Our scrap-yard customers load trucks with small material handlers and truck cranes, and now buy their grabs abroad.
We want our own four-tine orange-peel scrap grapple with hydraulic rotation, hung from the crane's boom tip.

1. Lift 2,500 kg, as with heavy single pieces held between the tines; nominal content 300 litres. Pieces under 300 mm across may fall through.
2. Grip an uneven heap: every tine must bite on what lies before it.
3. At 180 bar, press with at least 13 kN at each tip. Open to at least 1,500 mm between opposite tips. Close within 5 s on 75 l/min.
4. Turn endlessly both ways, with 1,500 Nm at 210 bar and 15 rpm on 25 l/min.
5. The crane offers two double-acting oil circuits on four hoses with G3/8 swivel nuts (60° cone), with peaks of 250 bar, and no electricity.
6. The crane's link has an eye 78 mm wide, bored 42 mm. The grapple must swing freely there.
7. The turning unit must come off the grab at our service flange: six M16 on a 173 mm circle.
8. Closed: at most 1,300 mm wide and 1,950 mm high. Mass: at most 650 kg.
9. Keep the grip if supply pressure fails. A tine prised open by the load must yield without damage.
10. Withstand the crane pressing down with 20 kN.
11. Outdoor work in dirt and knocks, one shift a day, greased by hand gun. Worn joints must be renewable.
12. 50 a year, at a works cost of at most €12,000 each.

We are a steel fabricator with a machine shop. No machine of ours can bore a whole welded frame, and edges of plates over 300 mm long must be dressed by hand.

# The design

**What the grapple has to survive**

Payload and grapple weigh about 3,075 kg, or 30 kN. I double that to 60 kN for jerks. At 250 bar each cylinder pushes 126 kN, and this sizes the tines, pins and cage.

**Getting 13 kN to every tip**

1. *One cylinder per tine.* A single central cylinder of equal area would need a 160 mm bore. It would fill the middle of the cage, and its links would stop all tines when the first one met scrap. Four cylinders on one circuit let each tine run on until it meets its own load.

2. *Push to close.* The cylinders slant outward outside the cage, barrel up. Bore is 80 mm, rod 45 mm. At 180 bar the full bore gives 90 kN. Closed, its arm about the tine pivot is 140 mm, so the tip 775 mm below presses with 90 × 140 / 775 = 16 kN. Pulling to close would use only the ring around the rod: 62 kN, or 11 kN at the tip. A 70 mm bore gives 12.5 kN. Both fail.

3. *Stroke 246 mm.* With a lever of 272 mm it swings the tine 65° and opens the tips to about 1,700 mm. The piston stops on the gland and on the cap, so a tine at its end loads neither pins nor cage.

**Tines that bite and wear**

4. *A deep spine behind a thin shell.* The spine is 38 mm plate and the rolled shell 8 mm, both of 450 HB wear steel, with a 16 mm wear tip inside the nose. The worst case is a level bite with the tine open: 126 × 269 / 570 = 59 kN. The spine stays 62 mm deep to the end of the roll. I estimate 480 MPa at most, against a yield of 1,100; this is still to be tested.

5. *Straight-edged shells.* They are cut flat and rolled once. Closed, they leave corner windows up to about 250 mm wide, which the brief allows. Doubly curved shells would close the windows but need press tools, which 50 sets a year don't pay for.

**A cage we can weld and still line up**

6. *Plate, not a casting.* Two 25 mm plates and eight 16 mm ribs of S355 make the cage. The closing push bends the ribs most just under the cylinder mounts, so they swell outward to 80 mm there. I take both plates as hinges and 250 bar in the cylinder. A pair of straight ribs, 58 mm deep there, would see 6.2 kN m / 17.9 cm³ + 117 kN / 18.5 cm² = 410 MPa, over their yield of 355. The swelled pair sees at most 5.1 kN m / 28.4 cm³ + 117 kN / 23.3 cm² = 230 MPa. A steel casting over 600 mm high needs a large pattern and a machine to bore it. The cost limit and our machines both rule it out.

7. *Bores after welding.* A portable drill in a clamp-on jig takes a piloted core drill through both sides of each pivot fork, and likewise through the cheeks that hold the rod pin, where a reamer follows for their bushes. The upper cylinder lug is bored before welding, as its seat lies well clear of the welds. Its tongue runs through a web and under the top plate, so the closing push presses it home.

8. *Pins of 42CrMo4 in hardened bushes.* Pivot pins are 40 mm; those of the cylinders and hanger are 35 mm. The open bite puts about 170 kN on a pivot: 85 kN × 33.5 mm bends the pin by 460 MPa. Lug and rod eye use the same kind of bush. Caps and cheeks have shorter ones, as nothing locks the cylinder pins: the guard's tabs cover the cheeks where a lock would sit. Each short bush bears 63 kN at 250 bar, or 90 MPa. Plain bores would wear, and a worn one would cost a barrel or a tine. Pressed bushes can be renewed.

**Turning without end**

9. *A direct vane motor.* A slewing ring with a pinion would need a motor beside it and teeth that must be kept clear of scrap. A two-lobe vane motor sits on the axis inside a 220 mm body. It displaces 570 cm³ a turn: 21 MPa × 570 cm³ / 2π gives about 1,900 Nm. After leakage and friction I rate it at 1,500 Nm.

10. *Separate paths for load and push.* A 51213 thrust ball bearing, with a static rating of about 150 kN, carries the hanging load. A bronze washer over the drum takes the crane's push: 20 kN on about 4,300 mm² is 4.6 MPa. Two 63 mm journals guide the shaft.

11. *Oil through the shaft.* Two ring chambers in the head feed two bores in the shaft, so no hose twists.

12. *A cone at the service flange.* The lower link sits on a 1:10 cone with key and ring nut, and six M16 bolts, screwed up into its tapped flange, hold it to the cage. Nuts on top would have only 27 mm under the rotator's housing, too little for a socket.

**Holding on, and letting go**

13. *One manifold in the cage.* Closing oil passes a pilot-operated check valve, which keeps the grip if supply pressure falls. Behind it a relief valve opens at 250 bar toward the opening side when a tine is prised. The ring side takes only 68% of the oil displaced (3,436 of 5,027 mm²); the rest returns through the piloted check valve to the crane's own relief valve.

14. *Ten DN10 hoses.* Two feed the manifold and eight serve the cylinders. The elbows of the four rod-side hoses are turned aside at both ends, so that these hoses flex on a wide bend. A tube hung on each rod pin slides over the barrel and shields the rod; its slot passes the rod-side port.

**Making**

- Cage plates, ribs, spines, cheeks, shells: plasma or laser cut from stock plate; large edges dressed by hand.
- Pins and bushes: turned, hardened, ground.
- Barrels: bought honed tube, threaded. Rods: bought chromed bar with turned ends. Pistons and glands: turned.
- Manifold body: turned, milled and drilled in a jig.
- Rotator head and hose guard: sand-cast ductile iron, machined. Housing: turned from continuous-cast iron bar.
- Cam ring: cut from 450 HB steel, so no quench moves its track, then ground and lapped.
- Rotor: turned, milled, journals hardened, ground in one holding. Vanes: milled, hardened, ground, lapped.
- Bought: thrust bearing, valves, seals, hoses, fittings, nipples and fasteners.

**Assembly**

1. Weld, drill and paint cage and tines; press in the bushes.
2. Bolt the lower link to the cage.
3. Build the rotator upward from its housing, with a band clamp holding the vanes until the cam ring comes down; draw it up with eight M12 screws.
4. Lower its shaft into the link; fit the ring nut from below, then the key's screw and the plug.
5. Fit feed hoses and manifold.
6. Hang the tines on their pivot pins.
7. Build the cylinders, pin them in and connect their hoses.
8. Bleed, grease at 13 nipples, proof-load.

For service, with the feed hoses off, the six flange bolts free rotator and link together. With the key's screw off too, the ring nut frees the rotator alone, and releasing oil let in behind a plug in the link helps to loosen the cone.

**Check against the brief**

1. Payload: to be proof-loaded. With the load doubled, the thrust bearing sees 60 kN against a static rating of about 150. Content: met. Sections between the shells average about 0.56 m² over 0.6 m, some 330 litres. Windows: met, 250 mm.
2. Uneven heap: met, as each tine stops alone.
3. Tip force: met, 16 kN closed, where it is lowest, before friction, which would have to take a fifth to bring it down to 13. Opening: met, about 1,700 mm. Closing: 4.9 litres take 4 s at full flow, but the narrow ways cost pressure; to be tested.
4. Torque: 1,500 Nm by calculation, to be tested. Speed: to be tested; 15 rpm takes 9 l/min plus an estimated 14 of leakage, which leaves little of the 25.
5. Supply: four G3/8 male ends and no wiring, as asked. Their 60° cone isn't shown in the model, so the order for the adapters must name it. Peaks of 250 bar: pressure test to come.
6. Crane link: width and bore met, with a 42 mm sleeve and more than 80 mm between the ears. The head lies 32 mm under the pin's axis, so the eye must be less than 64 mm across; to be checked on the crane. A larger one needs taller ears on the head.
7. Flange: met, six M16 on a 173 mm circle. With the feed hoses off, the six bolts unscrew from below, and rotator and link lift off as one unit.
8. Width: met, 1,140 mm over the nipple guards. Height: met, 1,734 mm. Mass: my budget is 530 kg, and thick spines and cheeks may bring it to 575; to be weighed.
9. Grip: met for loss of supply, missed for a burst hose between manifold and caps. Prising: to be tested, and it relies on the crane's relief valve. Whether every crane has one on its closing line, and at what setting, must be asked of the buyer.
10. Push: 4.6 MPa on the washer; to be tested.
11. Greasing: missed. The 16 short bushes in caps and cheeks have neither nipple nor groove, and each needs a grease way. Renewable joints: met, as the pins of tines and cylinders turn only in pressed bushes. Life in dirt: to be tested. Fatigue of the welds on spines and ribs: to be worked out before release.
12. Cost: not costed; a full costing against the €12,000 must come first. Stock plate, the welded cage and shared bushes serve it.

Weak spots, all still open:
- A burst hose between manifold and cylinder caps releases all four tines, as they share one gallery. Each cap must carry its own piloted check valve and 250 bar relief valve, with no hose between; their pilot and relief ways are to be worked out, and they add cost.
- The rotator has no brake, so it creeps under a steady side load. The buyer has yet to say whether this will do; if not, a brake must be added.
- The 8 mm oil ways see 25 m/s at full flow, which costs pressure while the tines move. If closing takes over 5 s, they must be widened.
- Some hoses pass the ribs by only about 5 mm. They need sleeves against chafing, which aren't in the model yet.
- The 230 MPa in the ribs rest on a simple sum, so a strain test must come before the first delivery.

The model that follows doesn't have the valves on the caps. This holds up its release, as a load could fall without them.

design.py (build123d, millimetres) builds the pieces and their assembly, and ends with product, the parts list, where each made piece names the folder of its shop programs. Its other words: bodies: what moves as one, the first standing still; joins: how the copies of a body hold; joints: a tree, each at 0 in the pose drawn; holds_by: the pair that keeps a setting, or hand, or load; stops: copies that meet at the end of a range; loops: pins that close a linkage; followers: pushed along until they touch; springs: their two ends; cables: drawn only; order: each copy with the way it comes from, and how far; show: about six seconds of the product at work; stands: false if it is held, hung or bolted down; mounted: what a wall, door or bench holds; part_of: the larger machine; digs: goes into the ground; carries: the load of its use; yearly: how many are made in a year; spec: the ratings, loads, sizes and flows of such a product; drives: what moves each axis; tools: tool points with their payload. Part 1 of 3:

FILE: design.py
"""Four-tine orange-peel scrap grapple with an endless vane rotator, drawn closed."""
import math

from build123d import *


# A head, boss, pocket or socket is (diameter, length), a thread (diameter, pitch, length), a ring or bush (bore, outside, length), a groove (diameter, from, to).

# Plate as the shop stocks it.
PLATE_5, PLATE_8, PLATE_10, PLATE_13, PLATE_16, PLATE_25, PLATE_32, PLATE_38 = 4.76, 7.94, 9.53, 12.7, 15.88, 25.4, 31.75, 38.1
WELD_GAP = 0.2  # where a cut edge lies on a round face
RUN_PLAY = 0.1  # off a pin that turns in a bush
PRESS = 0.06  # on a bush that is pressed in; its bore closes by 0.04
EDGE_BREAK = 0.4
PLATE_BREAK = 0.3  # on the cut edges of plates that are too large for the tumbler
NIPPLE_THREAD = (8, 1)
PORT_D, PORT_PITCH, PORT_DRILL = 16.66, 1.337, 15  # Rp3/8 port and G3/8 hose stud, ISO 7 and ISO 228
PORT_THREAD, PORT_DEPTH = 14, 19
PLUG_L, PLUG_TAPPED, LEAD_ANGLE = 10, 12, 30  # headless plugs, and the cones that lead the seals of a cartridge in

# Linkage of one tine, as (radius from the upright axis, height).
TINES = 4
TOP_PIN = (215, 1327)
PIVOT = (290, 775)
ROD_PIN = (508, 613)

# Cage.
TOP_Z, TOP_R, TOP_FLAT, TOP_OPENING = 1356, 145, 127, 111
FLANGE_PCD, FLANGE_HOLE, FLANGE_THREAD, FLANGE_BOLTS = 173, 17.5, 16, 6  # rotator flange for six M16
LOWER_Z, LOWER_R, LOWER_SLOT_R = 795, 233, 214
RIB_OUT = 70  # outer face of a rib, from the middle of its tine
RIB_IN = RIB_OUT - PLATE_16
RIB_TOP, RIB_LIP_R, RIB_SHOULDER_R = 1366, 117, 168
RIB_SWELL = [(181, 1314), (222, 1250), (235, 1102)]  # deeper under the lug web, where the closing push bends the ribs most
RIB_WAIST, RIB_NECK_ANGLE = (292, 878), 75
RIB_KNEE, RIB_FOOT_R, RIB_EAR_R = (195, 869), 161, 53
BOSS_D, BOSS_H, BOSS_SPIGOT = 104, 12, 54
WEB_BOTTOM, WEB_ARCH = 1255, (80, 16)  # chord and rise of the arch that clears the cap hose
WEB_T = PLATE_32
LUG_R, LUG_HEEL = 38, 52
LUG_TONGUE, LUG_BEVEL = 16, 8  # the lug runs through its web and on under the top plate; the groove of the weld along its top
LUG_RELIEF_R = 3  # in the corner of tongue and shoulder
LUG_NIPPLE_ANGLE, LUG_NIPPLE_R = 135, 39  # the grease nipple lies sunk behind the fork
LOCK_BAR = (56, 16)  # length, height

# Tine. Angles on the shell count up from level, about the centre of its roll.
SHELL_CENTRE, SHELL_R = (160, 386), 305
SHELL_START, SHELL_CORNER, SHELL_END = 50, -31, -68
SHELL_LIP, SHELL_POINT_R = 48, 40  # straight length above the roll; radius at which the point is cut off
SHELL_TOP_W, SHELL_W, SHELL_POINT_W = 528, 608, 44
SPINE_CENTRE, SPINE_R, SPINE_END, SPINE_POINT_R = (267, 379), 288, -40, 48
SPINE_KNEE_Z, SPINE_KNEE_R, SPINE_TOE = 60, 300, (68, 0)  # under the shell it stays 62 deep to the end of the roll
SPINE_SHOULDER_Z, SPINE_HEEL, SPINE_HEEL_R = 475, (238, 689), 30
SPINE_SADDLE = (-8, 135)  # the angles between which it is welded to the hub, whose top lies bare
SPINE_HOOK_R = 54  # it hooks round the back of the hub
HUB_D, HUB_W, HUB_NIPPLE_ANGLE, HUB_POCKET = 86, 83, 50, (18, 9)
CHEEK_EAR_R, CHEEK_TOP, CHEEK_BOTTOM = 41, 44, 21
CHEEK_TAIL, CHEEK_TAIL_W, CHEEK_HOLLOW_R = (555, 413), 9, 110
CHEEK_TAPER, CHEEK_TAIL_T = 11, 5  # the tail thins out into the spine
CHEEK_OUT = PLATE_38 / 2 + PLATE_25
UPPER_GUSSET = (29, 232, 68)  # angle, length, height
LOWER_GUSSET = (-29, 280, 78)
GUSSET_TOE = 5
TIP_L, TIP_W, TIP_NOSE_W, TIP_NOSE_R = 165, 206, 10, 20  # closed, the corners of the noses stand 8 apart

# Pins and bushes.
PIVOT_D, PIVOT_HEAD, PIVOT_FLAT = 40, (56, 11), 20
PIVOT_THREAD = (36, 3, 48.5)
NUT_STAND = 0.5  # a nut seats on the shoulder of its pin, this far off the fork, and so can't draw the ears together
PIN_D, PIN_HEAD, PIN_TAIL, SPLIT_HOLE, SPLIT_SHANK = 35, (48, 7), 9, 6.3, 32.4
PIVOT_BUSH, EYE_BUSH = (PIVOT_D, 50, 38), (PIN_D, 45, 37)
FORK_BUSH = (PIN_D, 45, 20)  # in the arms of the fork caps and in the cheeks
BUSH_GROOVE, BUSH_HOLE = (4.15, 1), 4  # grease groove, wide and deep, and its feed
WASHER = (36, 60, 4)
CENTRE_HOLE = 8  # in the end of each pin
HANGER_GREASE_AT = 44  # the cross hole that feeds the sleeve, from the head of the hanger pin

# Cylinder. Stations count along it from the top pin, with the rod out.
RAM_L = math.dist(TOP_PIN, ROD_PIN)
RAM_LEAN = math.degrees(math.atan2(ROD_PIN[0] - TOP_PIN[0], TOP_PIN[1] - ROD_PIN[1]))
BORE, BARREL_D, ROD_D = 80, 100, 45  # bore and rod
FORK_W, FORK_SLOT, FORK_TOP, FORK_THROAT, FORK_ROOT_R, FORK_CORNER = 80, 40, 40, 43, 7, 22
BARREL_AT, BARREL_L = 82, 363
CAP_SPIGOT, CAP_RECESS = 10, (46, 34)  # the recess takes the piston nut
CAP_WELD, CAP_PORT_AT, CAP_PORT_DEPTH = 8, 57, 26  # the leg of the weld to the barrel; the port leaves room for it and for a socket
ROD_PORT_AT, ROD_PORT_SEAT, ROD_PORT_WAY, PORT_BOSS = 388, 47.5, 8, (28, 18)
PORT_SPOT = PORT_BOSS[0] + 0.5
PISTON_AT, PISTON_L, PISTON_D, PISTON_BORE = 338, 42, 79.6, 28
PISTON_GROOVES = [(70, 4.7, 12), (77, 16, 26), (70, 30, 37.3)]  # U-cup, guide ring, U-cup
ROD_THREAD, ROD_RING_GROOVE, ROD_SPIGOT = (24, 3, 32), (24, -15, -11.7), (24, 8)
GLAND_THREAD = (85, 2, 24)
GLAND_NOSE, GLAND_FLANGE, GLAND_BORE = (70, 14), (98, 12), 45.3
GLAND_L = BARREL_AT + BARREL_L - PISTON_AT - PISTON_L  # the piston stops on its nose when the tine is closed
GLAND_RING_GROOVE, BACK_UP_H = (74.4, -45, -38.8), 1.4  # for an O-ring with a back-up ring behind it
GLAND_GROOVES = [(48, -53, -28), (55, -13.3, -6), (53, 3, 8)]  # guide ring, U-cup, wiper
SEAL_H, WIPER_H = 7, 5
GLAND_PIN_HOLES = (8, 8, 76)  # for a face spanner: diameter, depth, spacing
EYE_R, EYE_W, EYE_NECK, EYE_NECK_W, EYE_FLAT = 38, 37, 44, 48, 35
EYE_SOCKET = (ROD_SPIGOT[0], ROD_SPIGOT[1] + 1)
CUP_D, CUP_H, CUP_BORE, CUP_FLOOR, CUP_FOOT = 30, 26, 18, 10, (36, 14)  # guards the grease nipple, and flares into the eye
CUP_THREAD = (16, 1.5, 11)
ROD_L = RAM_L - EYE_NECK - PISTON_AT - PISTON_L
GUARD_D, GUARD_WALL, GUARD_L, GUARD_END = 114.3, 3.6, 357, 50
GUARD_HOLE, GUARD_SLOT = (16, 42), (34, 288)
TAB_W, TAB_CORNER, TAB_IN = 58, 8, 45.4
TAB_TONGUE = (36.5, 14)  # width and length; it is welded inside the tube

# Manifold.
BASE_W, BASE_CORNER, BASE_PITCH, BASE_TURN = 130, 10, 100, 45
BASE_HOLE, BASE_POCKET = 11, (17.5, 10)
MANIFOLD_Z = LOWER_Z + 2 * PLATE_16
MANIFOLD_D, MANIFOLD_H, MANIFOLD_SPIGOT = 100, 119, (50, 10)
OPEN_LEVEL, FEED_LEVEL, CLOSE_LEVEL, GALLERY_D = 33, 60, 84, 10
CLOSE_FEED_ANGLE, OPEN_FEED_ANGLE = 225, 45
VALVE_THREAD = (22, 1.5, 11)
VALVE_TAPPED = VALVE_THREAD[2] + 2
VALVE_CAVITY = [(34, 105), (20.5, 76), (18, 55), (16, 40), (GALLERY_D, OPEN_LEVEL - 5)]  # diameter, floor
VALVE_LEADS = [(22, 24), (18, 20), (16, 17.6)]  # bore and mouth of the cones at its thread and its two lands
RELIEF_THREAD, RELIEF_TAPPED = (20, 1.5, 9), 11  # the relief valve lies in the upper gallery, over the port that opens the tines
RELIEF_CAVITY = [(27, 48), (18.5, 24), (14, 16), (GALLERY_D, 0)]  # diameter, radius of its floor
RELIEF_LEADS = [(20, 22), (14, 16)]
SPILL_R, SPILL_DEPTH, SPILL_PLUG = 30, 83, (12, 1.5)  # the way from the relief valve down to the lower gallery

# Rotator. Its parts are drawn with x along the hanger pin.
HEAD_TURN, LINK_TURN = 18, -72
RING_Z, RING_D, RING_H = 1502, 160, 61
RING_SEAM = (158, 14, 16)  # the groove round the cam ring
PILOT, PILOT_PLAY = 3, 0.06  # these ground pilots alone centre head, cam ring and housing, and keep the ring round under pressure
HEAD_Z = RING_Z + RING_H - PILOT
HEAD_D, HEAD_FLANGE_H, DRAFT = 218, 27, 1.5
EAR_IN, EAR_OUT, EAR_HALF, EAR_KNEE, EAR_R, HANGER_H = 42, 67, 68, 75, 42, 132
PAD_IN, PAD_OUT, PAD_R, PAD_FACE = 38.5, 77, 33, 68
RIVET_HOLES = (3, 5, 20, 65)  # for a rating plate: diameter, depth, y, z
BODY_HALF, BODY_H, DOME_HALF, DOME_H = 59, 65, 39, 100
PORT_BLOCK = (92, 56, 82)  # reach, half width, height
MOTOR_PORT_Y, MOTOR_PORT_Z, RISER_D = 42, 54, 6.8
RESTRICTOR_THREAD, RESTRICTOR_TAPPED, RESTRICTOR_D = (8, 1.25, 8), 11, 3  # an orifice screw in the foot of each riser
VENT_D = 3  # keeps leaked oil from pressing on the end of the shaft
GRAB_PORTS, GRAB_WAY = [(-13, 41), (13, 60)], 8  # (y, z) of the closing and the opening port
JOURNAL_D, JOURNAL_L, JOURNAL_PLAY = 63, 76, 0.05  # both journals are alike, so that oil puts no thrust on the shaft
CHAMBER, SWIVEL_GROOVE, SWIVEL_LEVELS = (71, 9), (70.5, 3.2), (31.5, 50.5, 69.5)  # feed-through
SWIVEL_SEAL = (62.3, 71.1, 2.3)  # before fitting
TIE_PCD, TIES, TIE_HOLE, TIE_DEPTH = 186, 8, 13, (31, 35)
TIE_ANGLES = [360 / TIES * (k + 0.5) for k in range(TIES)]
BLIND_TIES, BLIND_DEPTH = [TIE_ANGLES[0], TIE_ANGLES[-1]], (26, 29)  # these two end under the port block
TIE_THREAD = (12, 1.75, 10.2)  # diameter, pitch, tap drill
GUARD_TIES = [TIE_ANGLES[1], TIE_ANGLES[-2]]  # these two also hold the hose guard
DRUM_D, CAM_D, CAM_LAND, CAM_RAMP = 102, 128, 6, 42  # two lobes, 570 cm3 a turn; each crest spans 6 degrees more than two vanes
CHANNEL_R, CHANNEL_W, CHANNEL_DEPTH, KIDNEY = 70.5, 5, 4, (9, 41)
TRANSFER_D = 6  # through the cam ring, from one riser to the lower channel
RISER_X = math.sqrt(CHANNEL_R**2 - MOTOR_PORT_Y**2)
RING_GROOVE = (75, 77.7, 1.5)  # inner and outer radius, depth
DOWEL_R, DOWEL_D, DOWEL_L, DOWEL_DEPTH = 59, 8, 80, 10  # the floors of the holes in head and housing shut the dowels in
DOWEL_OVER, DOWEL_SLIP = 0.015, 8.2  # m6 pins, tight in the cam ring; they only clock it, and have play in head and housing
HOUSING_D, HOUSING_H, HOUSING_BOSS = 220, 52, (158, 17)
HOUSING_GROOVES = [(SWIVEL_GROOVE[0], -55.2, -52), (71, -63, -58)]  # rotary seal and wiper
BEARING = (65, 100, 27)  # thrust ball bearing 51213
THRUST_RING_H = 8  # ring and washer close the ends of the slots; the ring is ground to suit each bearing, which sets the end play
SHAFT_D, THRUST_PLAY, END_PLAY = BEARING[0], 0.08, 0.04
WASHER_PLAY = 0.14  # at the rim of the bronze washer, which grows as it is pressed on and as the oil warms it
DRUM_PLAY = 0.12  # more than that of journals and pilots together, so the drum never meets the lands
SEAT_RISE, SEAT_DROP, SEAT_LEAD = 8, 18, 3  # the seats of washer and bearing stand over the journals, so that both pass the seal tracks freely
VANES, VANE_W, VANE_L, SLOT_R = 4, 10, 27, 23.5
SLOT_ROOT_R, DISH_D = 3.05, 7.94  # a stock bull-nose cutter rounds the roots of the slots and dishes the seats of the springs
SLOT_RUN_OUT, VANE_HEEL = 2, 2.5  # each slot runs on under the drum, past the fillet there; the chamfers of a vane's heel clear the roots
LOWER_FILLET, UPPER_FILLET, FILLET_ROOM = 2, 1, 0.2  # between shaft and drum; ring and washer are rounded to lie close over them, so that no oil runs from slot to slot
VANE_PLAY, VANE_END_PLAY, VANE_LIP_R = 0.06, 0.07, 1.5  # the end play lies between head and housing
SINK_ROOM = 0.1  # the drum is this much taller than the vanes, so that the washer stays clear of them as the rotor sinks on its bearing under load
VANE_T, VANE_H = VANE_W - VANE_PLAY, RING_H - VANE_END_PLAY
DRUM_H = VANE_H + SINK_ROOM
THRUST_WASHER_H = RING_H + THRUST_RING_H - END_PLAY - DRUM_H
VANE_GROOVE, VANE_HOLE = 3.2, 3  # half round, between its two lips, and the holes from there to its root
VANE_NOTCH = (6, 7)  # in its heel, wide and deep
SPRING_LEVELS, SPRING_HOLE, SPRING_POCKET, VANE_POCKET = (12, 30.5, 49), 6.5, 1.5, 20
SPRING_D, SPRING_WIRE, SPRING_COILS, SPRING_FREE = 6, 0.6, 26, 50  # soft and long, for millions of strokes: 355 to 665 MPa in the wire
VANE_BACK = CAM_D / 2 - VANE_L - 0.02
SPRING_L = VANE_BACK + VANE_POCKET - SLOT_R + SPRING_POCKET
DISH_DEPTH = SPRING_POCKET + SLOT_ROOT_R - math.sqrt(SLOT_ROOT_R**2 - (SLOT_ROOT_R - (DISH_D - SPRING_D) / 2) ** 2)  # a spring stands on the flank of its dish, which centres it
ROTOR_TURN = HEAD_TURN + 180 / VANES
OIL_R, OIL_ANGLES = 14, (225, 45)  # closing and opening bore in the shaft
OIL_PLUG, OIL_FROM_TOP, OIL_FROM_END = (22, 1.5), 160, 117  # each is drilled from both ends, under 10 diameters deep, and plugged at the top
OIL_MOUTH, OIL_D = (OIL_PLUG[0] - OIL_PLUG[1], 45), 17  # wide under the plug and at the cross holes, narrow between the slots
LINK_D, LINK_FLANGE_H, LINK_HUB, LINK_NECK, LINK_FLAT = 214, 34, (184, 73), (92, 79), 90
LINK_PILOT, LINK_RECESS, LINK_SCALLOP_R = (109, 4), (92, 22), 19
LINK_BOLT_ANGLES = [360 / FLANGE_BOLTS * (k + 0.5) for k in range(FLANGE_BOLTS)]
TAPER, SHAFT_THREAD, RING_NUT = 1 / 10, (55, 2, 19), (75, 15)  # a GUK ring nut draws the link onto the cone of the shaft
SEAT_TOP = TOP_Z + LINK_NECK[1] - RING_Z
SEAT_END = TOP_Z + LINK_RECESS[1] + 1 - RING_Z
SHAFT_END = SEAT_END - SHAFT_THREAD[2]
LOCK_LEVEL, KEY_ANGLE = 44, 240  # height of clamp screw and plug in the link; the screw's angle from the plug
KEY, KEY_FLOOR, KEY_HUB, KEY_LEVEL = (18, 11, 50), 23, 34.4, 49  # DIN 6885 A, and the radii of the floors of its ways
CLAMP_THREAD, CLAMP_RELIEF = (20, 2.5), (21, 26)
PLUG_THREAD, RELEASE_WAY = (30, 1.5, 19), 10  # behind the plug, releasing oil is let in to the cone
PLUG_DRILLED = PLUG_THREAD[2] + 4
HANGER_HEAD, HANGER_FLAT, HANGER_THREAD = (54, 9), 20, (30, 2, 40.5)
LEDGE, NUT_SEAT = HANGER_FLAT + 0.5, 56
SLEEVE = (PIN_D, 42, 78)  # it goes in the crane's link
TRAY_HALF, TRAY_REACH, TRAY_CORNER, TRAY_RIM, TRAY_H = 118, 195, (168, 86), 6, 24
TRAY_SLOPE, TRAY_IN, TRAY_BACK = 42, 72, 96
GUARD_RECESS = HEAD_D + 2
WING_H, WING_TOP, WING_FOOT, WING_KNEE = 48, 66, (100, 101), 25

# Hose fittings. The hoses are of the compact two-wire kind that bends to a radius of 50.
ADAPTER_AF, ADAPTER_STUD, ADAPTER_SEAT, ADAPTER_EXTRA, SUPPLY_EXTRA = 22, 11, 11.5, 32, 44
PORT_CAP = (26, 13)  # on the four ports, until the hoses of the crane go on
HOSE_D, FERRULE, SWIVEL_NUT_H, SWIVEL_THREAD = 19, (24, 38), 19, 10
STRAIGHT_L, ELBOW_RISE, ELBOW_REACH, ELBOW_R = 62, 41, 64, 18
FEED_TILT, LOOP_TILT, ROD_TILT = 50, 35, 25  # how far the elbows are turned aside; the rod-side hose then flexes on a radius of 60 or more
# Ways of the hoses as (place, direction), each outward, sideways and up from the middle of a tine.
FEED_WAY = [((19, -8, 1133), (0.22, -0.09, -0.97)), ((116, -18, 1003), (0.37, 0.1, -0.92))]
CAP_WAY = [((45, 47, 1148), (-0.19, 0.25, -0.95)), ((75, 26, 1055), (0.54, -0.51, -0.67))]
ROD_WAY = [((125, 67, 1007), (-0.04, -0.09, 0.99)), ((145, 21, 1075), (0.5, -0.81, 0.29)), ((195, -34, 1050), (0.56, -0.32, -0.76))]

LOW = (Align.CENTER, Align.CENTER, Align.MIN)
UP, DOWN = (0, 0, 1), (0, 0, -1)


# ---------------------------------------------------------------- features
def polar(r, angle, centre=(0, 0)):
    return (centre[0] + r * math.cos(math.radians(angle)), centre[1] + r * math.sin(math.radians(angle)))


def tangent_point(point, centre, r, side):
    """Where a line from point touches a circle; side 1 lies anticlockwise of the point, seen from the centre."""
    toward = math.atan2(point[1] - centre[1], point[0] - centre[0])
    return polar(r, math.degrees(toward + side * math.acos(r / math.dist(point, centre))), centre)


def seen_from(origin, *points):
    return [(p[0] - origin[0], p[1] - origin[1]) for p in points]


def turned(outline, bore=None, mode=Mode.ADD):
    """Revolves an outline of (diameter, z) about z, solid or with a bore that runs the same way."""
    inside = bore or [(0, outline[0][1]), (0, outline[-1][1])]
    with BuildSketch(Plane.XZ) as half:
        Polygon(*[(d / 2, z) for d, z in outline + inside[::-1]], align=None)
    revolve(half.sketch, Axis.Z, mode=mode)


def plain(d, z0, z1, lead):
    """A diameter with a chamfer at both ends; a bore takes a negative one."""
    return [(d - 2 * lead, z0), (d, z0 + abs(lead)), (d, z1 - abs(lead)), (d - 2 * lead, z1)]


def groove(d, z0, z1, outside=None):
    """A groove in a bore, or in a shaft of the diameter outside."""
    turned([(outside + 1 if outside else d, z) for z in (z0, z1)], outside and [(d, z0), (d, z1)], Mode.SUBTRACT)


def round_corner(turning, corner, radius):
    """Rounds the edge that a turned piece has at (diameter, z)."""
    fillet(turning.edges().sort_by_distance((0, corner[0] / 2, corner[1]))[0], radius)


def drilled(d, depth, at, along, pointed=False, point=118):
    with Locations(Plane(at, z_dir=along)):
        Cylinder(d / 2, depth, align=LOW, mode=Mode.SUBTRACT)
        if pointed:
            with Locations((0, 0, depth)):
                Cone(d / 2, 0, d / 2 / math.tan(math.radians(point / 2)), align=LOW, mode=Mode.SUBTRACT)


def port(at, along, way, depth):
    """A tapped oil port and the way behind it."""
    drilled(PORT_D, PORT_THREAD, at, along)
    drilled(PORT_DRILL, PORT_DEPTH, at, along)
    drilled(way, depth, at, along, pointed=True)


def lead_in(d, mouth, at, along):
    """The cone at the mouth of a bore that takes a seal."""
    with Locations(Plane(at, z_dir=along)):
        Cone(mouth / 2, d / 2, (mouth - d) / 2 / math.tan(math.radians(LEAD_ANGLE)), align=LOW, mode=Mode.SUBTRACT)


def radial(r, angle, z):
    """The place and the direction of a hole that runs toward the z axis."""
    return (*polar(r, angle), z), (*polar(-1, angle), 0)


def centre_hole(z):
    with Locations((0, 0, z)):
        Cone(0, CENTRE_HOLE / 2, CENTRE_HOLE / 2, align=(Align.CENTER, Align.CENTER, Align.MAX), mode=Mode.SUBTRACT)


def inside_corners(part):
    """The edges at which two faces meet in a hollow corner."""
    normals = {}
    for face in part.faces():
        for edge in face.edges():
            normals.setdefault(edge, []).append(face.normal_at(edge @ 0.5))
    return [edge for edge, n in normals.items() if len(n) == 2 and n[0].cross(n[1]).dot(edge % 0.5) < -0.3]


def hexagon(af, z0, z1, mode=Mode.ADD):
    with BuildSketch(Plane.XY.offset(z0)) as flats:
        RegularPolygon(af / 2, 6, major_radius=False)
    extrude(flats.sketch, z1 - z0, mode=mode)


def dressed_plate(outline, thickness):
    """Its cut edges are broken with a hand grinder before welding."""
    with BuildPart() as plate:
        extrude(outline, thickness, dir=UP)
        chamfer(plate.edges().filter_by(Plane.XY), PLATE_BREAK)
    return plate.part


# ---------------------------------------------------------------- cage
def make_top_plate():
    with BuildPart() as plate:
        with BuildSketch():
            Circle(TOP_R)
            Rectangle(2 * TOP_FLAT, 2 * TOP_FLAT, mode=Mode.INTERSECT)
            Circle(TOP_OPENING / 2, mode=Mode.SUBTRACT)
            with Locations(*[polar(FLANGE_PCD / 2, LINK_TURN + a) for a in LINK_BOLT_ANGLES]):
                Circle(FLANGE_HOLE / 2, mode=Mode.SUBTRACT)
        extrude(amount=PLATE_25)
    return plate.part


def lower_plate_outline():
    with BuildSketch() as outline:
        Circle(LOWER_R)
        with PolarLocations(LOWER_R, TINES):  # slots that space the ribs
            with GridLocations(0, RIB_IN + RIB_OUT, 1, 2):
                Rectangle(2 * (LOWER_R - LOWER_SLOT_R), PLATE_16 + 4 * WELD_GAP, mode=Mode.SUBTRACT)
    return outline.sketch


def make_lower_plate():
    return dressed_plate(lower_plate_outline(), PLATE_25)


def rib_outline():
    """About the pivot. It hooks over the top plate and stands on the lower one."""
    neck = polar(RIB_EAR_R, RIB_NECK_ANGLE)
    corners = seen_from(PIVOT, (LOWER_SLOT_R, PIVOT[1] - RIB_EAR_R), (LOWER_SLOT_R, LOWER_Z), (RIB_FOOT_R, LOWER_Z), (RIB_FOOT_R, LOWER_Z + 4), RIB_KNEE,
                        (TOP_FLAT, TOP_Z - PLATE_25), (TOP_FLAT, TOP_Z), (RIB_LIP_R, TOP_Z), (RIB_LIP_R + 5, RIB_TOP), (RIB_SHOULDER_R, RIB_TOP), *RIB_SWELL, RIB_WAIST)
    with BuildSketch() as outline:
        with BuildLine():
            Polyline((0, -RIB_EAR_R), *corners, neck)
            ThreePointArc(neck, (RIB_EAR_R, 0), (0, -RIB_EAR_R))
        make_face()
        for corner, radius in ((corners[0], 8), (corners[4], 30), (corners[9], 8), *[(swell, 60) for swell in corners[10:-1]], (corners[-1], 200)):
            fillet(outline.vertices().sort_by_distance((*corner, 0))[0], radius)
        Circle(BOSS_SPIGOT / 2 + WELD_GAP, mode=Mode.SUBTRACT)
    return outline.sketch


def make_rib():
    return dressed_plate(rib_outline(), PLATE_16)


BOSS_OUTLINE = [(BOSS_D - 2, -BOSS_H), (BOSS_D, 1 - BOSS_H), (BOSS_D, 0), (BOSS_SPIGOT, 0), (BOSS_SPIGOT, PLATE_16 - 1), (BOSS_SPIGOT - 2, PLATE_16)]
BOSS_BORE = plain(PIVOT_D, -BOSS_H, PLATE_16, -1)


def make_pivot_boss():
    with BuildPart() as boss:
        turned(BOSS_OUTLINE, BOSS_BORE)
    return boss.part


def make_lug_web():
    half, (chord, rise) = RIB_IN, WEB_ARCH
    with BuildPart() as web:
        with BuildSketch():
            with BuildLine():
                Polyline((chord / 2, 0), (half, 0), (half, RIB_TOP - WEB_BOTTOM), (-half, RIB_TOP - WEB_BOTTOM), (-half, 0), (-chord / 2, 0))
                ThreePointArc((-chord / 2, 0), (0, rise), (chord / 2, 0))
            make_face()
            Rectangle(PLATE_38 + 2 * WELD_GAP, TOP_Z - PLATE_25 - WEB_BOTTOM, align=(Align.CENTER, Align.MIN), mode=Mode.SUBTRACT)  # for the tongue of the lug
        extrude(amount=WEB_T, dir=UP)
    return web.part


LUG_POCKET = radial(LUG_NIPPLE_R, LUG_NIPPLE_ANGLE, PLATE_38 / 2)


def lug_outline():
    """About the top pin. The closing ram presses its tongue up against web and top plate, and its shoulder against the face of the web."""
    back, end, ledge = TOP_FLAT + WEB_T - TOP_PIN[0], TOP_FLAT - LUG_TONGUE - TOP_PIN[0], TOP_Z - PLATE_25 - TOP_PIN[1]
    under = tangent_point((back, -LUG_HEEL), (0, 0), LUG_R, 1)
    with BuildSketch() as outline:
        with BuildLine():
            Polyline((0, LUG_R), (back + LUG_BEVEL, LUG_R), (back, LUG_R - LUG_BEVEL), (back, ledge), (end, ledge), (end, -LUG_HEEL), (back, -LUG_HEEL), under)
            ThreePointArc(under, (LUG_R, 0), (0, LUG_R))
        make_face()
        with Locations((back, ledge)):
            Circle(LUG_RELIEF_R, mode=Mode.SUBTRACT)
    return outline.sketch


def make_lug():
    at, inward = LUG_POCKET
    with BuildPart() as lug:
        extrude(lug_outline(), PLATE_38, dir=UP)
        turned(plain(EYE_BUSH[1], 0, PLATE_38, -EDGE_BREAK), mode=Mode.SUBTRACT)
        drilled(HUB_POCKET[0], LUG_R, at, -Vector(inward))
        drilled(NIPPLE_THREAD[0], NIPPLE_THREAD[0], at, inward)
        drilled(NIPPLE_THREAD[0] - NIPPLE_THREAD[1], LUG_NIPPLE_R, at, inward)
    return lug.part


def make_lock_bar():
    with BuildPart() as bar:
        with BuildSketch():
            RectangleRounded(*LOCK_BAR, 2)
        extrude(amount=PLATE_13)
    return bar.part


def base_outline(hole):
    with BuildSketch() as square:
        Rectangle(BASE_W, BASE_W)
        chamfer(square.vertices(), BASE_CORNER)
        with GridLocations(BASE_PITCH, BASE_PITCH, 2, 2):
            Circle(hole / 2, mode=Mode.SUBTRACT)
    return square.sketch


def make_manifold_pad():
    with BuildPart() as pad:
        extrude(base_outline(10), PLATE_16)  # tapped M10
    return pad.part


# ---------------------------------------------------------------- tine, drawn about its pivot
ROLL_CENTRE = seen_from(PIVOT, SHELL_CENTRE)[0]
MID_R = SHELL_R - PLATE_8 / 2
CORNER_RUN = SHELL_LIP + MID_R * math.radians(SHELL_START - SHELL_CORNER)
ROLL_RUN = SHELL_LIP + MID_R * math.radians(SHELL_START - SHELL_END)


def run_at(r):
    """The length along the shell from its top edge to where its point lies at radius r."""
    return ROLL_RUN + (polar(SHELL_R, SHELL_END, SHELL_CENTRE)[0] - r) / -math.sin(math.radians(SHELL_END))


SHELL_RUN = run_at(SHELL_POINT_R)


def on_shell(run, out=0.0):
    """The point at that length along the shell, out from its outer face, and the angle of the face there."""
    rolled = min(max(run, SHELL_LIP), ROLL_RUN)
    angle = SHELL_START - math.degrees((rolled - SHELL_LIP) / MID_R)
    return polar(run - rolled, angle - 90, polar(SHELL_R + out, angle, ROLL_CENTRE)), angle


def along_shell(out, end=SHELL_RUN):
    """The shell's line from its top edge to its point: start, three points on the roll, end."""
    return [on_shell(run, out)[0] for run in (0, SHELL_LIP, CORNER_RUN, ROLL_RUN, end)]


def make_shell():
    """Its cut edges are broken with a hand grinder before it is rolled."""
    top, point = (0, SHELL_TOP_W), (SHELL_RUN, SHELL_POINT_W)
    edges = ((-20, SHELL_LIP, 1, top), (SHELL_LIP, CORNER_RUN + 30, 24, top), (CORNER_RUN - 30, ROLL_RUN, 12, point), (ROLL_RUN, SHELL_RUN + 15, 1, point))
    rim = [(2, -2 - PLATE_BREAK), (-PLATE_BREAK, 0), (PLATE_BREAK - PLATE_8, 0), (-PLATE_8 - 2, -2 - PLATE_BREAK), (-PLATE_8 - 2, SHELL_W), (2, SHELL_W)]  # out from the outer face, and from the edge
    with BuildPart() as shell:
        with BuildSketch(Plane.XY.offset(-SHELL_W / 2 - 10)) as section:
            outer, inner = along_shell(0), along_shell(-PLATE_8)
            with BuildLine():
                Polyline(outer[1], outer[0], inner[0], inner[1])
                ThreePointArc(*inner[1:4])
                Polyline(inner[3], inner[4], outer[4], outer[3])
                ThreePointArc(*outer[1:4])
            make_face()
            chamfer([section.vertices().sort_by_distance((*corner, 0))[0] for corner in (outer[0], inner[0], outer[4], inner[4])], PLATE_BREAK)
        extrude(amount=SHELL_W + 20, dir=UP)
        for first, last, steps, (end_run, end_w) in edges:  # straight edges of the blank, which wind round the roll
            for side in (1, -1):
                cuts = []
                for k in range(steps + 1):
                    run = first + (last - first) * k / steps
                    half = (SHELL_W + (end_w - SHELL_W) * (run - CORNER_RUN) / (end_run - CORNER_RUN)) / 2
                    cuts.append(Face(Wire.make_polygon([(*on_shell(run, out)[0], side * (half + beyond)) for out, beyond in rim])))
                loft(cuts, mode=Mode.SUBTRACT)
    return shell.part


def spine_outline():
    """A level bite on the open nose at 250 bar, 60 kN, bends it by 480 MPa at most, against a yield of 1100."""
    seat = HUB_D / 2 + WELD_GAP
    centre, shoulder, heel, toe = seen_from(PIVOT, SPINE_CENTRE, (SPINE_CENTRE[0] + SPINE_R, SPINE_SHOULDER_Z), SPINE_HEEL, SPINE_TOE)
    saddle = [polar(seat, angle) for angle in SPINE_SADDLE]
    throat, horn = tangent_point(heel, (0, 0), SPINE_HOOK_R, -1), polar(SPINE_HOOK_R, SPINE_SADDLE[1])
    inner = along_shell(WELD_GAP, run_at(SPINE_POINT_R))
    back = polar(SPINE_R, SPINE_END, centre)
    knee = polar((back[1] + PIVOT[1] - SPINE_KNEE_Z) / math.cos(math.radians(SPINE_END)), SPINE_END - 90, back)
    with BuildSketch() as outline:
        with BuildLine():
            Polyline(saddle[0], shoulder, polar(SPINE_R, 0, centre))
            RadiusArc(polar(SPINE_R, 0, centre), back, SPINE_R)
            Polyline(back, knee, toe, inner[4], inner[3])
            ThreePointArc(*inner[1:4])
            Polyline(inner[1], inner[0], heel, throat)
            RadiusArc(throat, horn, SPINE_HOOK_R)
            Line(horn, saddle[1])
            ThreePointArc(saddle[1], (0, -seat), saddle[0])
        make_face()
        for corner, radius in ((heel, SPINE_HEEL_R), (knee, SPINE_KNEE_R)):
            fillet(outline.vertices().sort_by_distance((*corner, 0))[0], radius)
    return outline.sketch


def make_spine():
    return dressed_plate(spine_outline(), PLATE_38)


HUB_OUTLINE = plain(HUB_D, -HUB_W / 2, HUB_W / 2, 1)
HUB_BORE = plain(PIVOT_BUSH[1], -HUB_W / 2, HUB_W / 2, -1)


def make_hub():
    with BuildPart() as hub:
        turned(HUB_OUTLINE, HUB_BORE)
        drilled(*HUB_POCKET, *radial(HUB_D / 2, 0, 0))  # the grease nipple lies sunk
        drilled(NIPPLE_THREAD[0], HUB_D / 2, *radial(HUB_D / 2, 0, 0))
    return hub.part


TAIL_END = seen_from(ROD_PIN, CHEEK_TAIL)[0]


def cheek_outline():
    """About the rod pin."""
    centre = seen_from(ROD_PIN, SHELL_CENTRE)[0]
    root = [polar(SHELL_R + WELD_GAP, a, centre) for a in (CHEEK_TOP, (CHEEK_TOP + CHEEK_BOTTOM) / 2, CHEEK_BOTTOM)]
    heel = (TAIL_END[0] - CHEEK_TAIL_W, TAIL_END[1])
    upper, outer = tangent_point(root[0], (0, 0), CHEEK_EAR_R, -1), tangent_point(TAIL_END, (0, 0), CHEEK_EAR_R, 1)
    with BuildSketch() as outline:
        with BuildLine():
            ThreePointArc(*root)
            RadiusArc(root[2], heel, CHEEK_HOLLOW_R)
            Polyline(heel, TAIL_END, outer)
            ThreePointArc(outer, polar(CHEEK_EAR_R, 45), upper)
            Line(upper, root[0])
        make_face()
    return outline.sketch


def make_left_cheek():
    """It lies on the spine with z = 0."""
    with BuildPart() as cheek:
        extrude(cheek_outline(), PLATE_25, dir=UP)
        split(bisect_by=Plane((0, TAIL_END[1], CHEEK_TAIL_T), z_dir=(0, *polar(1, 90 + CHEEK_TAPER))), keep=Keep.BOTTOM)
        turned(plain(FORK_BUSH[1], 0, PLATE_25, -EDGE_BREAK), mode=Mode.SUBTRACT)
    return cheek.part


def make_right_cheek():
    with BuildPart() as cheek:
        add(mirror(make_left_cheek(), Plane.XY, mode=Mode.PRIVATE))
    return cheek.part


def gusset(length, height):
    with BuildPart() as plate:
        with BuildSketch():
            Polygon((0, 0), (length, 0), (length, GUSSET_TOE), (0, height), align=None)
        extrude(amount=PLATE_10, dir=UP)
    return plate.part


def make_upper_gusset():
    return gusset(*UPPER_GUSSET[1:])


def make_lower_gusset():
    return gusset(*LOWER_GUSSET[1:])


def make_wear_tip():
    with BuildPart() as tip:
        with BuildSketch() as outline:
            Polygon((0, TIP_NOSE_W / 2), (0, -TIP_NOSE_W / 2), (TIP_L, -TIP_W / 2), (TIP_L, TIP_W / 2), align=None)
            fillet(outline.vertices().group_by(Axis.X)[-1], 5)
        extrude(amount=PLATE_16, dir=UP)
    return tip.part


# ---------------------------------------------------------------- pins and bushes
def pin_head(d, h):
    return [(d - 3, -h), (d, 1.5 - h), (d, 0)]


def threaded_pin(d, head, grip, thread):
    """A headed pin with a shoulder for its nut, and a relief behind the thread."""
    major, pitch, length = thread
    shank, root, seat = d - RUN_PLAY, major - 1.5 * pitch, grip + NUT_STAND
    outline = [(shank, 0), (shank, seat - EDGE_BREAK), (shank - 2 * EDGE_BREAK, seat), (major, seat), (major, seat + length - pitch * 0.75), (root, seat + length)]
    return pin_head(*head) + outline, (root, seat, seat + 2 * pitch)


def split_pinned(grip):
    shank, end = PIN_D - RUN_PLAY, grip + SPLIT_HOLE / 2 + PIN_TAIL
    return pin_head(*PIN_HEAD) + [(shank, 0), (shank, end - 2), (shank - 4, end)]


PIVOT_PIN_OUTLINE, PIVOT_PIN_RELIEF = threaded_pin(PIVOT_D, PIVOT_HEAD, 2 * RIB_OUT, PIVOT_THREAD)
HANGER_PIN_OUTLINE, HANGER_PIN_RELIEF = threaded_pin(PIN_D, HANGER_HEAD, 2 * PAD_FACE, HANGER_THREAD)
TOP_PIN_GRIP, ROD_PIN_GRIP = FORK_W + WASHER[2] + 0.5, 2 * (TAB_IN + PLATE_5) + 0.5


def locked_pin(outline, relief, flat):
    """The flat on its head keeps it from turning."""
    with BuildPart() as pin:
        turned(outline)
        groove(*relief, outside=outline[-2][0])
        centre_hole(outline[-1][1])
        with Locations((flat, 0, 0)):
            Box(outline[1][0], outline[1][0], 1 - outline[0][1], align=(Align.MIN, Align.CENTER, Align.MAX), mode=Mode.SUBTRACT)
    return pin.part


def make_pivot_pin():
    return locked_pin(PIVOT_PIN_OUTLINE, PIVOT_PIN_RELIEF, PIVOT_FLAT)


def make_hanger_pin():
    head = (0, 0, -HANGER_HEAD[1])
    with BuildPart() as pin:
        add(locked_pin(HANGER_PIN_OUTLINE, HANGER_PIN_RELIEF, HANGER_FLAT))
        drilled(NIPPLE_THREAD[0], NIPPLE_THREAD[0], head, UP)
        drilled(NIPPLE_THREAD[0] - NIPPLE_THREAD[1], HANGER_HEAD[1] + HANGER_GREASE_AT + BUSH_HOLE / 2, head, UP, pointed=True)
        drilled(BUSH_HOLE, PIN_D / 2, *radial(PIN_D / 2, 90, HANGER_GREASE_AT))
    return pin.part


def cylinder_pin(grip):
    with BuildPart() as pin:
        turned(split_pinned(grip))
        centre_hole(split_pinned(grip)[-1][1])
        drilled(SPLIT_HOLE, PIN_D, *radial(PIN_D / 2, 0, grip + SPLIT_HOLE / 2))
    return pin.part


def make_top_pin():
    return cylinder_pin(TOP_PIN_GRIP)


def make_rod_pin():
    return cylinder_pin(ROD_PIN_GRIP)


def bush_outlines(bore, outside, length, oversize=PRESS):
    return plain(outside + oversize, -length / 2, length / 2, 1), plain(bore, -length / 2, length / 2, -1)


def make_pivot_bush():
    with BuildPart() as bush:
        turned(*bush_outlines(*PIVOT_BUSH))
        groove(PIVOT_D + 2 * BUSH_GROOVE[1], -BUSH_GROOVE[0] / 2, BUSH_GROOVE[0] / 2)
    return bush.part


def make_eye_bush():
    with BuildPart() as bush:
        turned(*bush_outlines(*EYE_BUSH))
        groove(PIN_D + 2 * BUSH_GROOVE[1], -BUSH_GROOVE[0] / 2, BUSH_GROOVE[0] / 2)
        drilled(BUSH_HOLE, EYE_BUSH[1] / 2, *radial(EYE_BUSH[1] / 2 + 1, 0, 0))
    return bush.part


def make_fork_bush():
    """The cylinder pins aren't locked, and may turn in it."""
    with BuildPart() as bush:
        turned(*bush_outlines(*FORK_BUSH))
    return bush.part


def make_hanger_sleeve():
    with BuildPart() as sleeve:
        turned(*bush_outlines(*SLEEVE, oversize=0))
    return sleeve.part


# ---------------------------------------------------------------- cylinder; z runs toward the rod pin, x toward the cage
CAP_END = BARREL_AT + CAP_SPIGOT
CAP_OUTLINE = [(BARREL_D, -FORK_TOP), (BARREL_D, BARREL_AT - CAP_WELD), (BARREL_D - 2 * CAP_WELD, BARREL_AT), (BORE - 0.2, BARREL_AT), (BORE - 0.2, CAP_END - 1), (BORE - 2.2, CAP_END)]


def make_fork_cap():
    """About the top pin. The weld to the barrel is a fillet on its flats and fills a groove at its corners."""
    with BuildPart() as cap:
        turned(CAP_OUTLINE)
        with BuildSketch(Plane.XZ) as side:
            with Locations((0, -FORK_TOP)):
                Rectangle(FORK_W, FORK_TOP + CAP_END, align=(Align.CENTER, Align.MIN))
            chamfer(side.vertices().group_by(Axis.Y)[0], FORK_CORNER)
        extrude(amount=FORK_W / 2, both=True, mode=Mode.INTERSECT)
        with BuildSketch(Plane.YZ):
            with Locations((0, FORK_THROAT)):
                RectangleRounded(FORK_SLOT, 3 * FORK_TOP, FORK_ROOT_R, align=(Align.CENTER, Align.MAX))
        extrude(amount=FORK_W, both=True, mode=Mode.SUBTRACT)
        drilled(FORK_BUSH[1], FORK_W, (0, FORK_W / 2, 0), (0, -1, 0))
        chamfer(cap.edges().filter_by(GeomType.CIRCLE).filter_by(lambda e: abs(e.radius - FORK_BUSH[1] / 2) < 1e-3 and abs(e.arc_center.Y) > FORK_SLOT / 2 + 1), EDGE_BREAK)
        drilled(*CAP_RECESS, (0, 0, CAP_END), DOWN)
        drilled(PORT_D, PORT_THREAD, *radial(FORK_W / 2, 0, CAP_PORT_AT))
        drilled(PORT_DRILL, CAP_PORT_DEPTH, *radial(FORK_W / 2, 0, CAP_PORT_AT), pointed=True)
    return cap.part


THREAD_ROOT = GLAND_THREAD[0] - GLAND_THREAD[1]
THREAD_END = BARREL_L - GLAND_THREAD[2]
BARREL_OUTLINE = plain(BARREL_D, 0, BARREL_L, 1.5)
BARREL_BORE = [(BORE, 0), (BORE, THREAD_END - 8), (THREAD_ROOT, THREAD_END - 4), (GLAND_THREAD[0], THREAD_END - 4), (GLAND_THREAD[0], BARREL_L - 0.5), (GLAND_THREAD[0] + 1, BARREL_L)]
BARREL_RELIEF = (GLAND_THREAD[0] + 0.5, THREAD_END - 4.15, THREAD_END)


def make_barrel():
    with BuildPart() as barrel:
        turned(BARREL_OUTLINE, BARREL_BORE)
        groove(*BARREL_RELIEF)
        drilled(PORT_SPOT, BARREL_D / 2 - ROD_PORT_SEAT, *radial(BARREL_D / 2, 0, ROD_PORT_AT - BARREL_AT))
        drilled(ROD_PORT_WAY, BARREL_D / 2, *radial(BARREL_D / 2, 0, ROD_PORT_AT - BARREL_AT))
    return barrel.part


PORT_BOSS_OUTLINE = plain(PORT_BOSS[0], 0, PORT_BOSS[1], 0.5)


def make_port_boss():
    with BuildPart() as boss:
        turned(PORT_BOSS_OUTLINE)
        drilled(PORT_D, PORT_BOSS[1], (0, 0, 0), UP)
    return boss.part


ROD_NECK, ROD_TIP = 1 + 2 * ROD_THREAD[1] - PISTON_L, -PISTON_L - ROD_THREAD[2]  # the relief lies inside the piston, so the whole nut grips
ROD_RELIEF = (ROD_THREAD[0] - 1.5 * ROD_THREAD[1], ROD_NECK - 2 * ROD_THREAD[1], ROD_NECK)
ROD_OUTLINE = [(ROD_RELIEF[0], ROD_TIP), (ROD_THREAD[0], ROD_TIP + 2.25), (ROD_THREAD[0], ROD_NECK), (PISTON_BORE - 2, ROD_NECK), (PISTON_BORE - 0.04, ROD_NECK + 2), (PISTON_BORE - 0.04, 0),
               (ROD_D - 3, 0), (ROD_D, 4), (ROD_D, ROD_L - 5), (ROD_D - 10, ROD_L), (ROD_SPIGOT[0] - WELD_GAP, ROD_L), (ROD_SPIGOT[0] - WELD_GAP, ROD_L + ROD_SPIGOT[1] - 1), (ROD_SPIGOT[0] - 2, ROD_L + ROD_SPIGOT[1])]


def make_rod():
    """From the shoulder that the piston lies on."""
    with BuildPart() as rod:
        turned(ROD_OUTLINE)
        groove(*ROD_RELIEF, outside=ROD_THREAD[0])
        groove(*ROD_RING_GROOVE, outside=PISTON_BORE)
    return rod.part


def eye_outline():
    with BuildSketch() as eye:
        Circle(EYE_R)
        Rectangle(EYE_NECK_W, EYE_NECK, align=(Align.CENTER, Align.MIN))
        fillet(eye.vertices().filter_by(lambda v: 20 < v.Y < EYE_NECK - 1), 12)
        with Locations((EYE_FLAT, 0)):
            Rectangle(EYE_R, 2 * EYE_R, align=(Align.MIN, Align.CENTER), mode=Mode.SUBTRACT)
    return eye.sketch


def make_rod_eye():
    """About the rod pin; the neck points along y, the grease nipple along x."""
    with BuildPart() as eye:
        extrude(eye_outline(), EYE_W / 2, both=True)
        turned(plain(EYE_BUSH[1], -EYE_W / 2, EYE_W / 2, -EDGE_BREAK), mode=Mode.SUBTRACT)
        drilled(*EYE_SOCKET, *radial(EYE_NECK, 90, 0))
        drilled(CUP_THREAD[0], EYE_FLAT, *radial(EYE_FLAT, 0, 0))
    return eye.part


CUP_RELIEF = (CUP_THREAD[0] - 1.5 * CUP_THREAD[1], -2 * CUP_THREAD[1], 0)
CUP_OUTLINE = [(CUP_THREAD[0] - 2.4, -CUP_THREAD[2]), (CUP_THREAD[0], 1.2 - CUP_THREAD[2]), (CUP_THREAD[0], 0), (CUP_FOOT[0], 0), (CUP_FOOT[0], 2), (CUP_D, CUP_FOOT[1]), (CUP_D, CUP_H - 2), (CUP_D - 4, CUP_H)]


def make_nipple_guard():
    with BuildPart() as cup:
        turned(CUP_OUTLINE)
        groove(*CUP_RELIEF, outside=CUP_THREAD[0])
        drilled(CUP_BORE, CUP_H, (0, 0, CUP_FLOOR), UP)
        drilled(NIPPLE_THREAD[0], NIPPLE_THREAD[0], (0, 0, CUP_FLOOR), DOWN)
        drilled(NIPPLE_THREAD[0] - NIPPLE_THREAD[1], CUP_H, (0, 0, CUP_FLOOR), DOWN)
    return cup.part


PISTON_OUTLINE, PISTON_INSIDE = plain(PISTON_D, 0, PISTON_L, 1), plain(PISTON_BORE, 0, PISTON_L, -1)

def make_piston():
    with BuildPart() as piston:
        turned(PISTON_OUTLINE, PISTON_INSIDE)
        for cut in PISTON_GROOVES:
            groove(*cut, outside=PISTON_D)
    return piston.part


GLAND_STEP, GLAND_START = GLAND_NOSE[1] - GLAND_L, 2 - GLAND_THREAD[2]
GLAND_OUTLINE = [(GLAND_NOSE[0] - 2, -GLAND_L), (GLAND_NOSE[0], 1 - GLAND_L), (GLAND_NOSE[0], GLAND_STEP), (BORE - 2, GLAND_STEP), (BORE - 0.1, GLAND_STEP + 2), (BORE - 0.1, GLAND_START),
                 (GLAND_THREAD[0] - 3, GLAND_START), (GLAND_THREAD[0], GLAND_START + 1.5), (GLAND_THREAD[0], 0), (GLAND_FLANGE[0], 0), (GLAND_FLANGE[0], GLAND_FLANGE[1] - 1.5), (GLAND_FLANGE[0] - 3, GLAND_FLANGE[1])]
GLAND_INSIDE = plain(GLAND_BORE, -GLAND_L, GLAND_FLANGE[1], -1)
GLAND_RELIEF = (GLAND_THREAD[0] - 3, -4.15, 0)


def make_gland():
    """From the face that seats on the barrel."""
    with BuildPart() as gland:
        turned(GLAND_OUTLINE, GLAND_INSIDE)
        groove(*GLAND_RELIEF, outside=GLAND_THREAD[0])
        groove(*GLAND_RING_GROOVE, outside=BORE)
        for cut in GLAND_GROOVES:
            groove(*cut)
        for side in (1, -1):
            drilled(*GLAND_PIN_HOLES[:2], (side * GLAND_PIN_HOLES[2] / 2, 0, GLAND_FLANGE[1]), DOWN)
    return gland.part


GUARD_BORE = GUARD_D - 2 * GUARD_WALL
GUARD_OUTLINE, GUARD_INSIDE = plain(GUARD_D, 0, GUARD_L, EDGE_BREAK), plain(GUARD_BORE, 0, GUARD_L, -EDGE_BREAK)


def make_guard_tube():
    with BuildPart() as tube:
        turned(GUARD_OUTLINE, GUARD_INSIDE)
        with BuildSketch(Plane.YZ):  # the rod-side port travels in this slot
            SlotOverall(2 * GUARD_SLOT[1], GUARD_SLOT[0], rotation=90)
        extrude(amount=GUARD_D, mode=Mode.SUBTRACT)
        drilled(GUARD_HOLE[0], GUARD_D / 2, *radial(GUARD_D / 2, 180, GUARD_L - GUARD_HOLE[1]))
    return tube.part


def make_guard_tab():
    with BuildPart() as tab:
        with BuildSketch() as outline:
            with Locations((0, GUARD_END)):
                Rectangle(TAB_W, GUARD_END + TAB_W / 2, align=(Align.CENTER, Align.MAX))
            fillet(outline.vertices().group_by(Axis.Y)[0], TAB_CORNER)
            with Locations((0, GUARD_END)):
                Rectangle(*TAB_TONGUE, align=(Align.CENTER, Align.MIN))
            Circle(PIN_D / 2 + 0.15, mode=Mode.SUBTRACT)
        extrude(amount=PLATE_5)
    return tab.part


# ---------------------------------------------------------------- manifold
MANIFOLD_OUTLINE = [(MANIFOLD_SPIGOT[0] - 2, -MANIFOLD_SPIGOT[1]), (MANIFOLD_SPIGOT[0], 1 - MANIFOLD_SPIGOT[1]), (MANIFOLD_SPIGOT[0], 0), (MANIFOLD_D, 0), (MANIFOLD_D, MANIFOLD_H - 2), (MANIFOLD_D - 4, MANIFOLD_H)]
STATIONS = [360 / TINES * k for k in range(TINES)]
MANIFOLD_PORTS = [(a, z) for z in (CLOSE_LEVEL, OPEN_LEVEL) for a in STATIONS] + [(CLOSE_FEED_ANGLE, FEED_LEVEL), (OPEN_FEED_ANGLE, OPEN_LEVEL)]
SPILL_AT = (*polar(SPILL_R, OPEN_FEED_ANGLE), MANIFOLD_H)


def make_manifold_body():
    """Closing oil enters in the middle and passes the check valve to the upper gallery; the lower gallery opens the tines and pilots the valve.
    When a tine is prised open, the relief valve lets oil from the upper gallery into the lower one."""
    with BuildPart() as body:
        turned(MANIFOLD_OUTLINE)
        for d, floor in VALVE_CAVITY:
            drilled(d, MANIFOLD_H - floor, (0, 0, MANIFOLD_H), DOWN)
        drilled(VALVE_THREAD[0], VALVE_TAPPED, (0, 0, VALVE_CAVITY[0][1]), DOWN)
        for cone, (_, floor) in zip(VALVE_LEADS, VALVE_CAVITY):
            lead_in(*cone, (0, 0, floor), DOWN)
        for d, floor in RELIEF_CAVITY:
            drilled(d, MANIFOLD_D / 2 - floor, *radial(MANIFOLD_D / 2, OPEN_FEED_ANGLE, CLOSE_LEVEL))
        drilled(RELIEF_THREAD[0], RELIEF_TAPPED, *radial(RELIEF_CAVITY[0][1], OPEN_FEED_ANGLE, CLOSE_LEVEL))
        for cone, (_, floor) in zip(RELIEF_LEADS, RELIEF_CAVITY):
            lead_in(*cone, *radial(floor, OPEN_FEED_ANGLE, CLOSE_LEVEL))
        drilled(SPILL_PLUG[0], PLUG_TAPPED, SPILL_AT, DOWN)
        drilled(SPILL_PLUG[0] - SPILL_PLUG[1], SPILL_DEPTH, SPILL_AT, DOWN, pointed=True)
        for angle, z in MANIFOLD_PORTS:
            port(*radial(MANIFOLD_D / 2, angle, z), GALLERY_D, MANIFOLD_D / 2)
    return body.part


def make_manifold_base():
    with BuildPart() as base:
        extrude(base_outline(BASE_HOLE), PLATE_16)
        drilled(MANIFOLD_SPIGOT[0] + 2 * WELD_GAP, PLATE_16, (0, 0, 0), UP)
        with Locations((0, 0, PLATE_16)), GridLocations(BASE_PITCH, BASE_PITCH, 2, 2):
            Hole(BASE_POCKET[0] / 2, BASE_POCKET[1])
    return base.part


# ---------------------------------------------------------------- rotator
SLOPE = math.tan(math.radians(DRAFT))


def between_walls(inner, outer):
    """The room that two cast walls take, seen along y; they thin upward by the draft."""
    low, high = HEAD_FLANGE_H - 5, HANGER_H + 2 * EAR_R
    lean = SLOPE * (high - low)
    with BuildSketch(Plane.XZ) as walls:
        for side in (1, -1):
            Polygon(*[(side * x, z) for x, z in ((inner, low), (outer, low), (outer - lean, high), (inner + lean, high))][::side], align=None)
    return walls.sketch


def cast_wall(corners, top_r, inner, outer, edge):
    """A pair of upright walls, round about the hanger pin."""
    top = tangent_point(corners[-1], (0, HANGER_H), top_r, 1)
    with BuildPart() as wall:
        with BuildSketch(Plane.YZ):
            with BuildLine():
                Polyline((-top[0], top[1]), *[(-y, z) for y, z in corners[::-1]], *corners, top)
                ThreePointArc(top, (0, HANGER_H + top_r), (-top[0], top[1]))
            make_face()
        extrude(amount=HEAD_D, both=True)
        extrude(between_walls(inner, outer), HEAD_D, both=True, mode=Mode.INTERSECT)
        fillet(wall.edges().filter_by(lambda e: e.bounding_box().size.X < 10 and e.bounding_box().max.Z > HEAD_FLANGE_H), edge)
    return wall.part


def head_casting():
    """As it leaves the sand, without machining stock."""
    low, (reach, half, high) = HEAD_FLANGE_H - 5, PORT_BLOCK
    with BuildPart() as head:
        turned([(HEAD_D, 0), (HEAD_D - 2 * SLOPE * HEAD_FLANGE_H, HEAD_FLANGE_H)])
        add(cast_wall([(EAR_HALF, low), (EAR_HALF - SLOPE * (EAR_KNEE - low), EAR_KNEE)], EAR_R, EAR_IN, EAR_OUT, 5))
        add(cast_wall([(PAD_R + SLOPE * (HANGER_H - low), low)], PAD_R, PAD_IN, PAD_OUT, 3))
        with BuildSketch(Plane.YZ) as body:  # the body between the ears, with the dome over the feed-through
            side = [(BODY_HALF, low), (BODY_HALF - SLOPE * (BODY_H - low), BODY_H), (DOME_HALF + 1, BODY_H + 6), (DOME_HALF, DOME_H)]
            Polygon(*side, *[(-y, z) for y, z in side[::-1]], align=None)
            for level, radius in ((-1, 14), (2, 6), (1, 10)):
                fillet(body.vertices().filter_by(lambda v: abs(v.Y - side[level][1]) < 1e-3), radius)
        extrude(amount=EAR_IN + 8, both=True)
        with BuildPart(mode=Mode.PRIVATE) as block:  # the port block
            with BuildSketch(Plane.XY.offset(low)):
                with Locations((EAR_IN + 8, 0)):
                    Rectangle(reach - EAR_IN - 8, 2 * half, align=(Align.MIN, Align.CENTER))
            extrude(amount=high - low, taper=DRAFT)
            fillet(block.edges().filter_by(lambda e: e.bounding_box().max.Z > low + 1), 4)
        add(block.part)
        fillet([edge for edge in inside_corners(head.part) if edge.center().Z > HEAD_FLANGE_H + 1], 3)
        fillet(inside_corners(head.part), 4)
    return head.part


def port_face(z):
    return PORT_BLOCK[0] - SLOPE * (z - HEAD_FLANGE_H + 5)


WASHER_TOP, BORE_TOP = PILOT + THRUST_RING_H, JOURNAL_L + 4
HEAD_BORE = [(RING_D + 1, 0), (RING_D, 0.5), (RING_D, PILOT), (DRUM_D + 0.6, PILOT), (DRUM_D, PILOT + 0.3), (DRUM_D, WASHER_TOP),
             (SHAFT_D + 2, WASHER_TOP), (JOURNAL_D, WASHER_TOP + 4), (JOURNAL_D, BORE_TOP)]
HEAD_RELIEF = (JOURNAL_D + 1, BORE_TOP - 5.15, BORE_TOP - 1)
VENT = (VENT_D, DOME_HALF - JOURNAL_D / 2 + 4, (0, DOME_HALF + 2, BORE_TOP - 3), (0, -1, 0))
HEAD_GROOVES = [(CHAMBER[0], z - CHAMBER[1] / 2, z + CHAMBER[1] / 2) for _, z in GRAB_PORTS] + [(SWIVEL_GROOVE[0], z - SWIVEL_GROOVE[1] / 2, z + SWIVEL_GROOVE[1] / 2) for z in SWIVEL_LEVELS]
HEAD_PORTS = [(y, z, GRAB_WAY, JOURNAL_D / 2 - 5) for y, z in GRAB_PORTS] + [(y, MOTOR_PORT_Z, GRAB_WAY, RISER_X - RISER_D / 2) for y in (MOTOR_PORT_Y, -MOTOR_PORT_Y)]  # y, z, way, x at its end
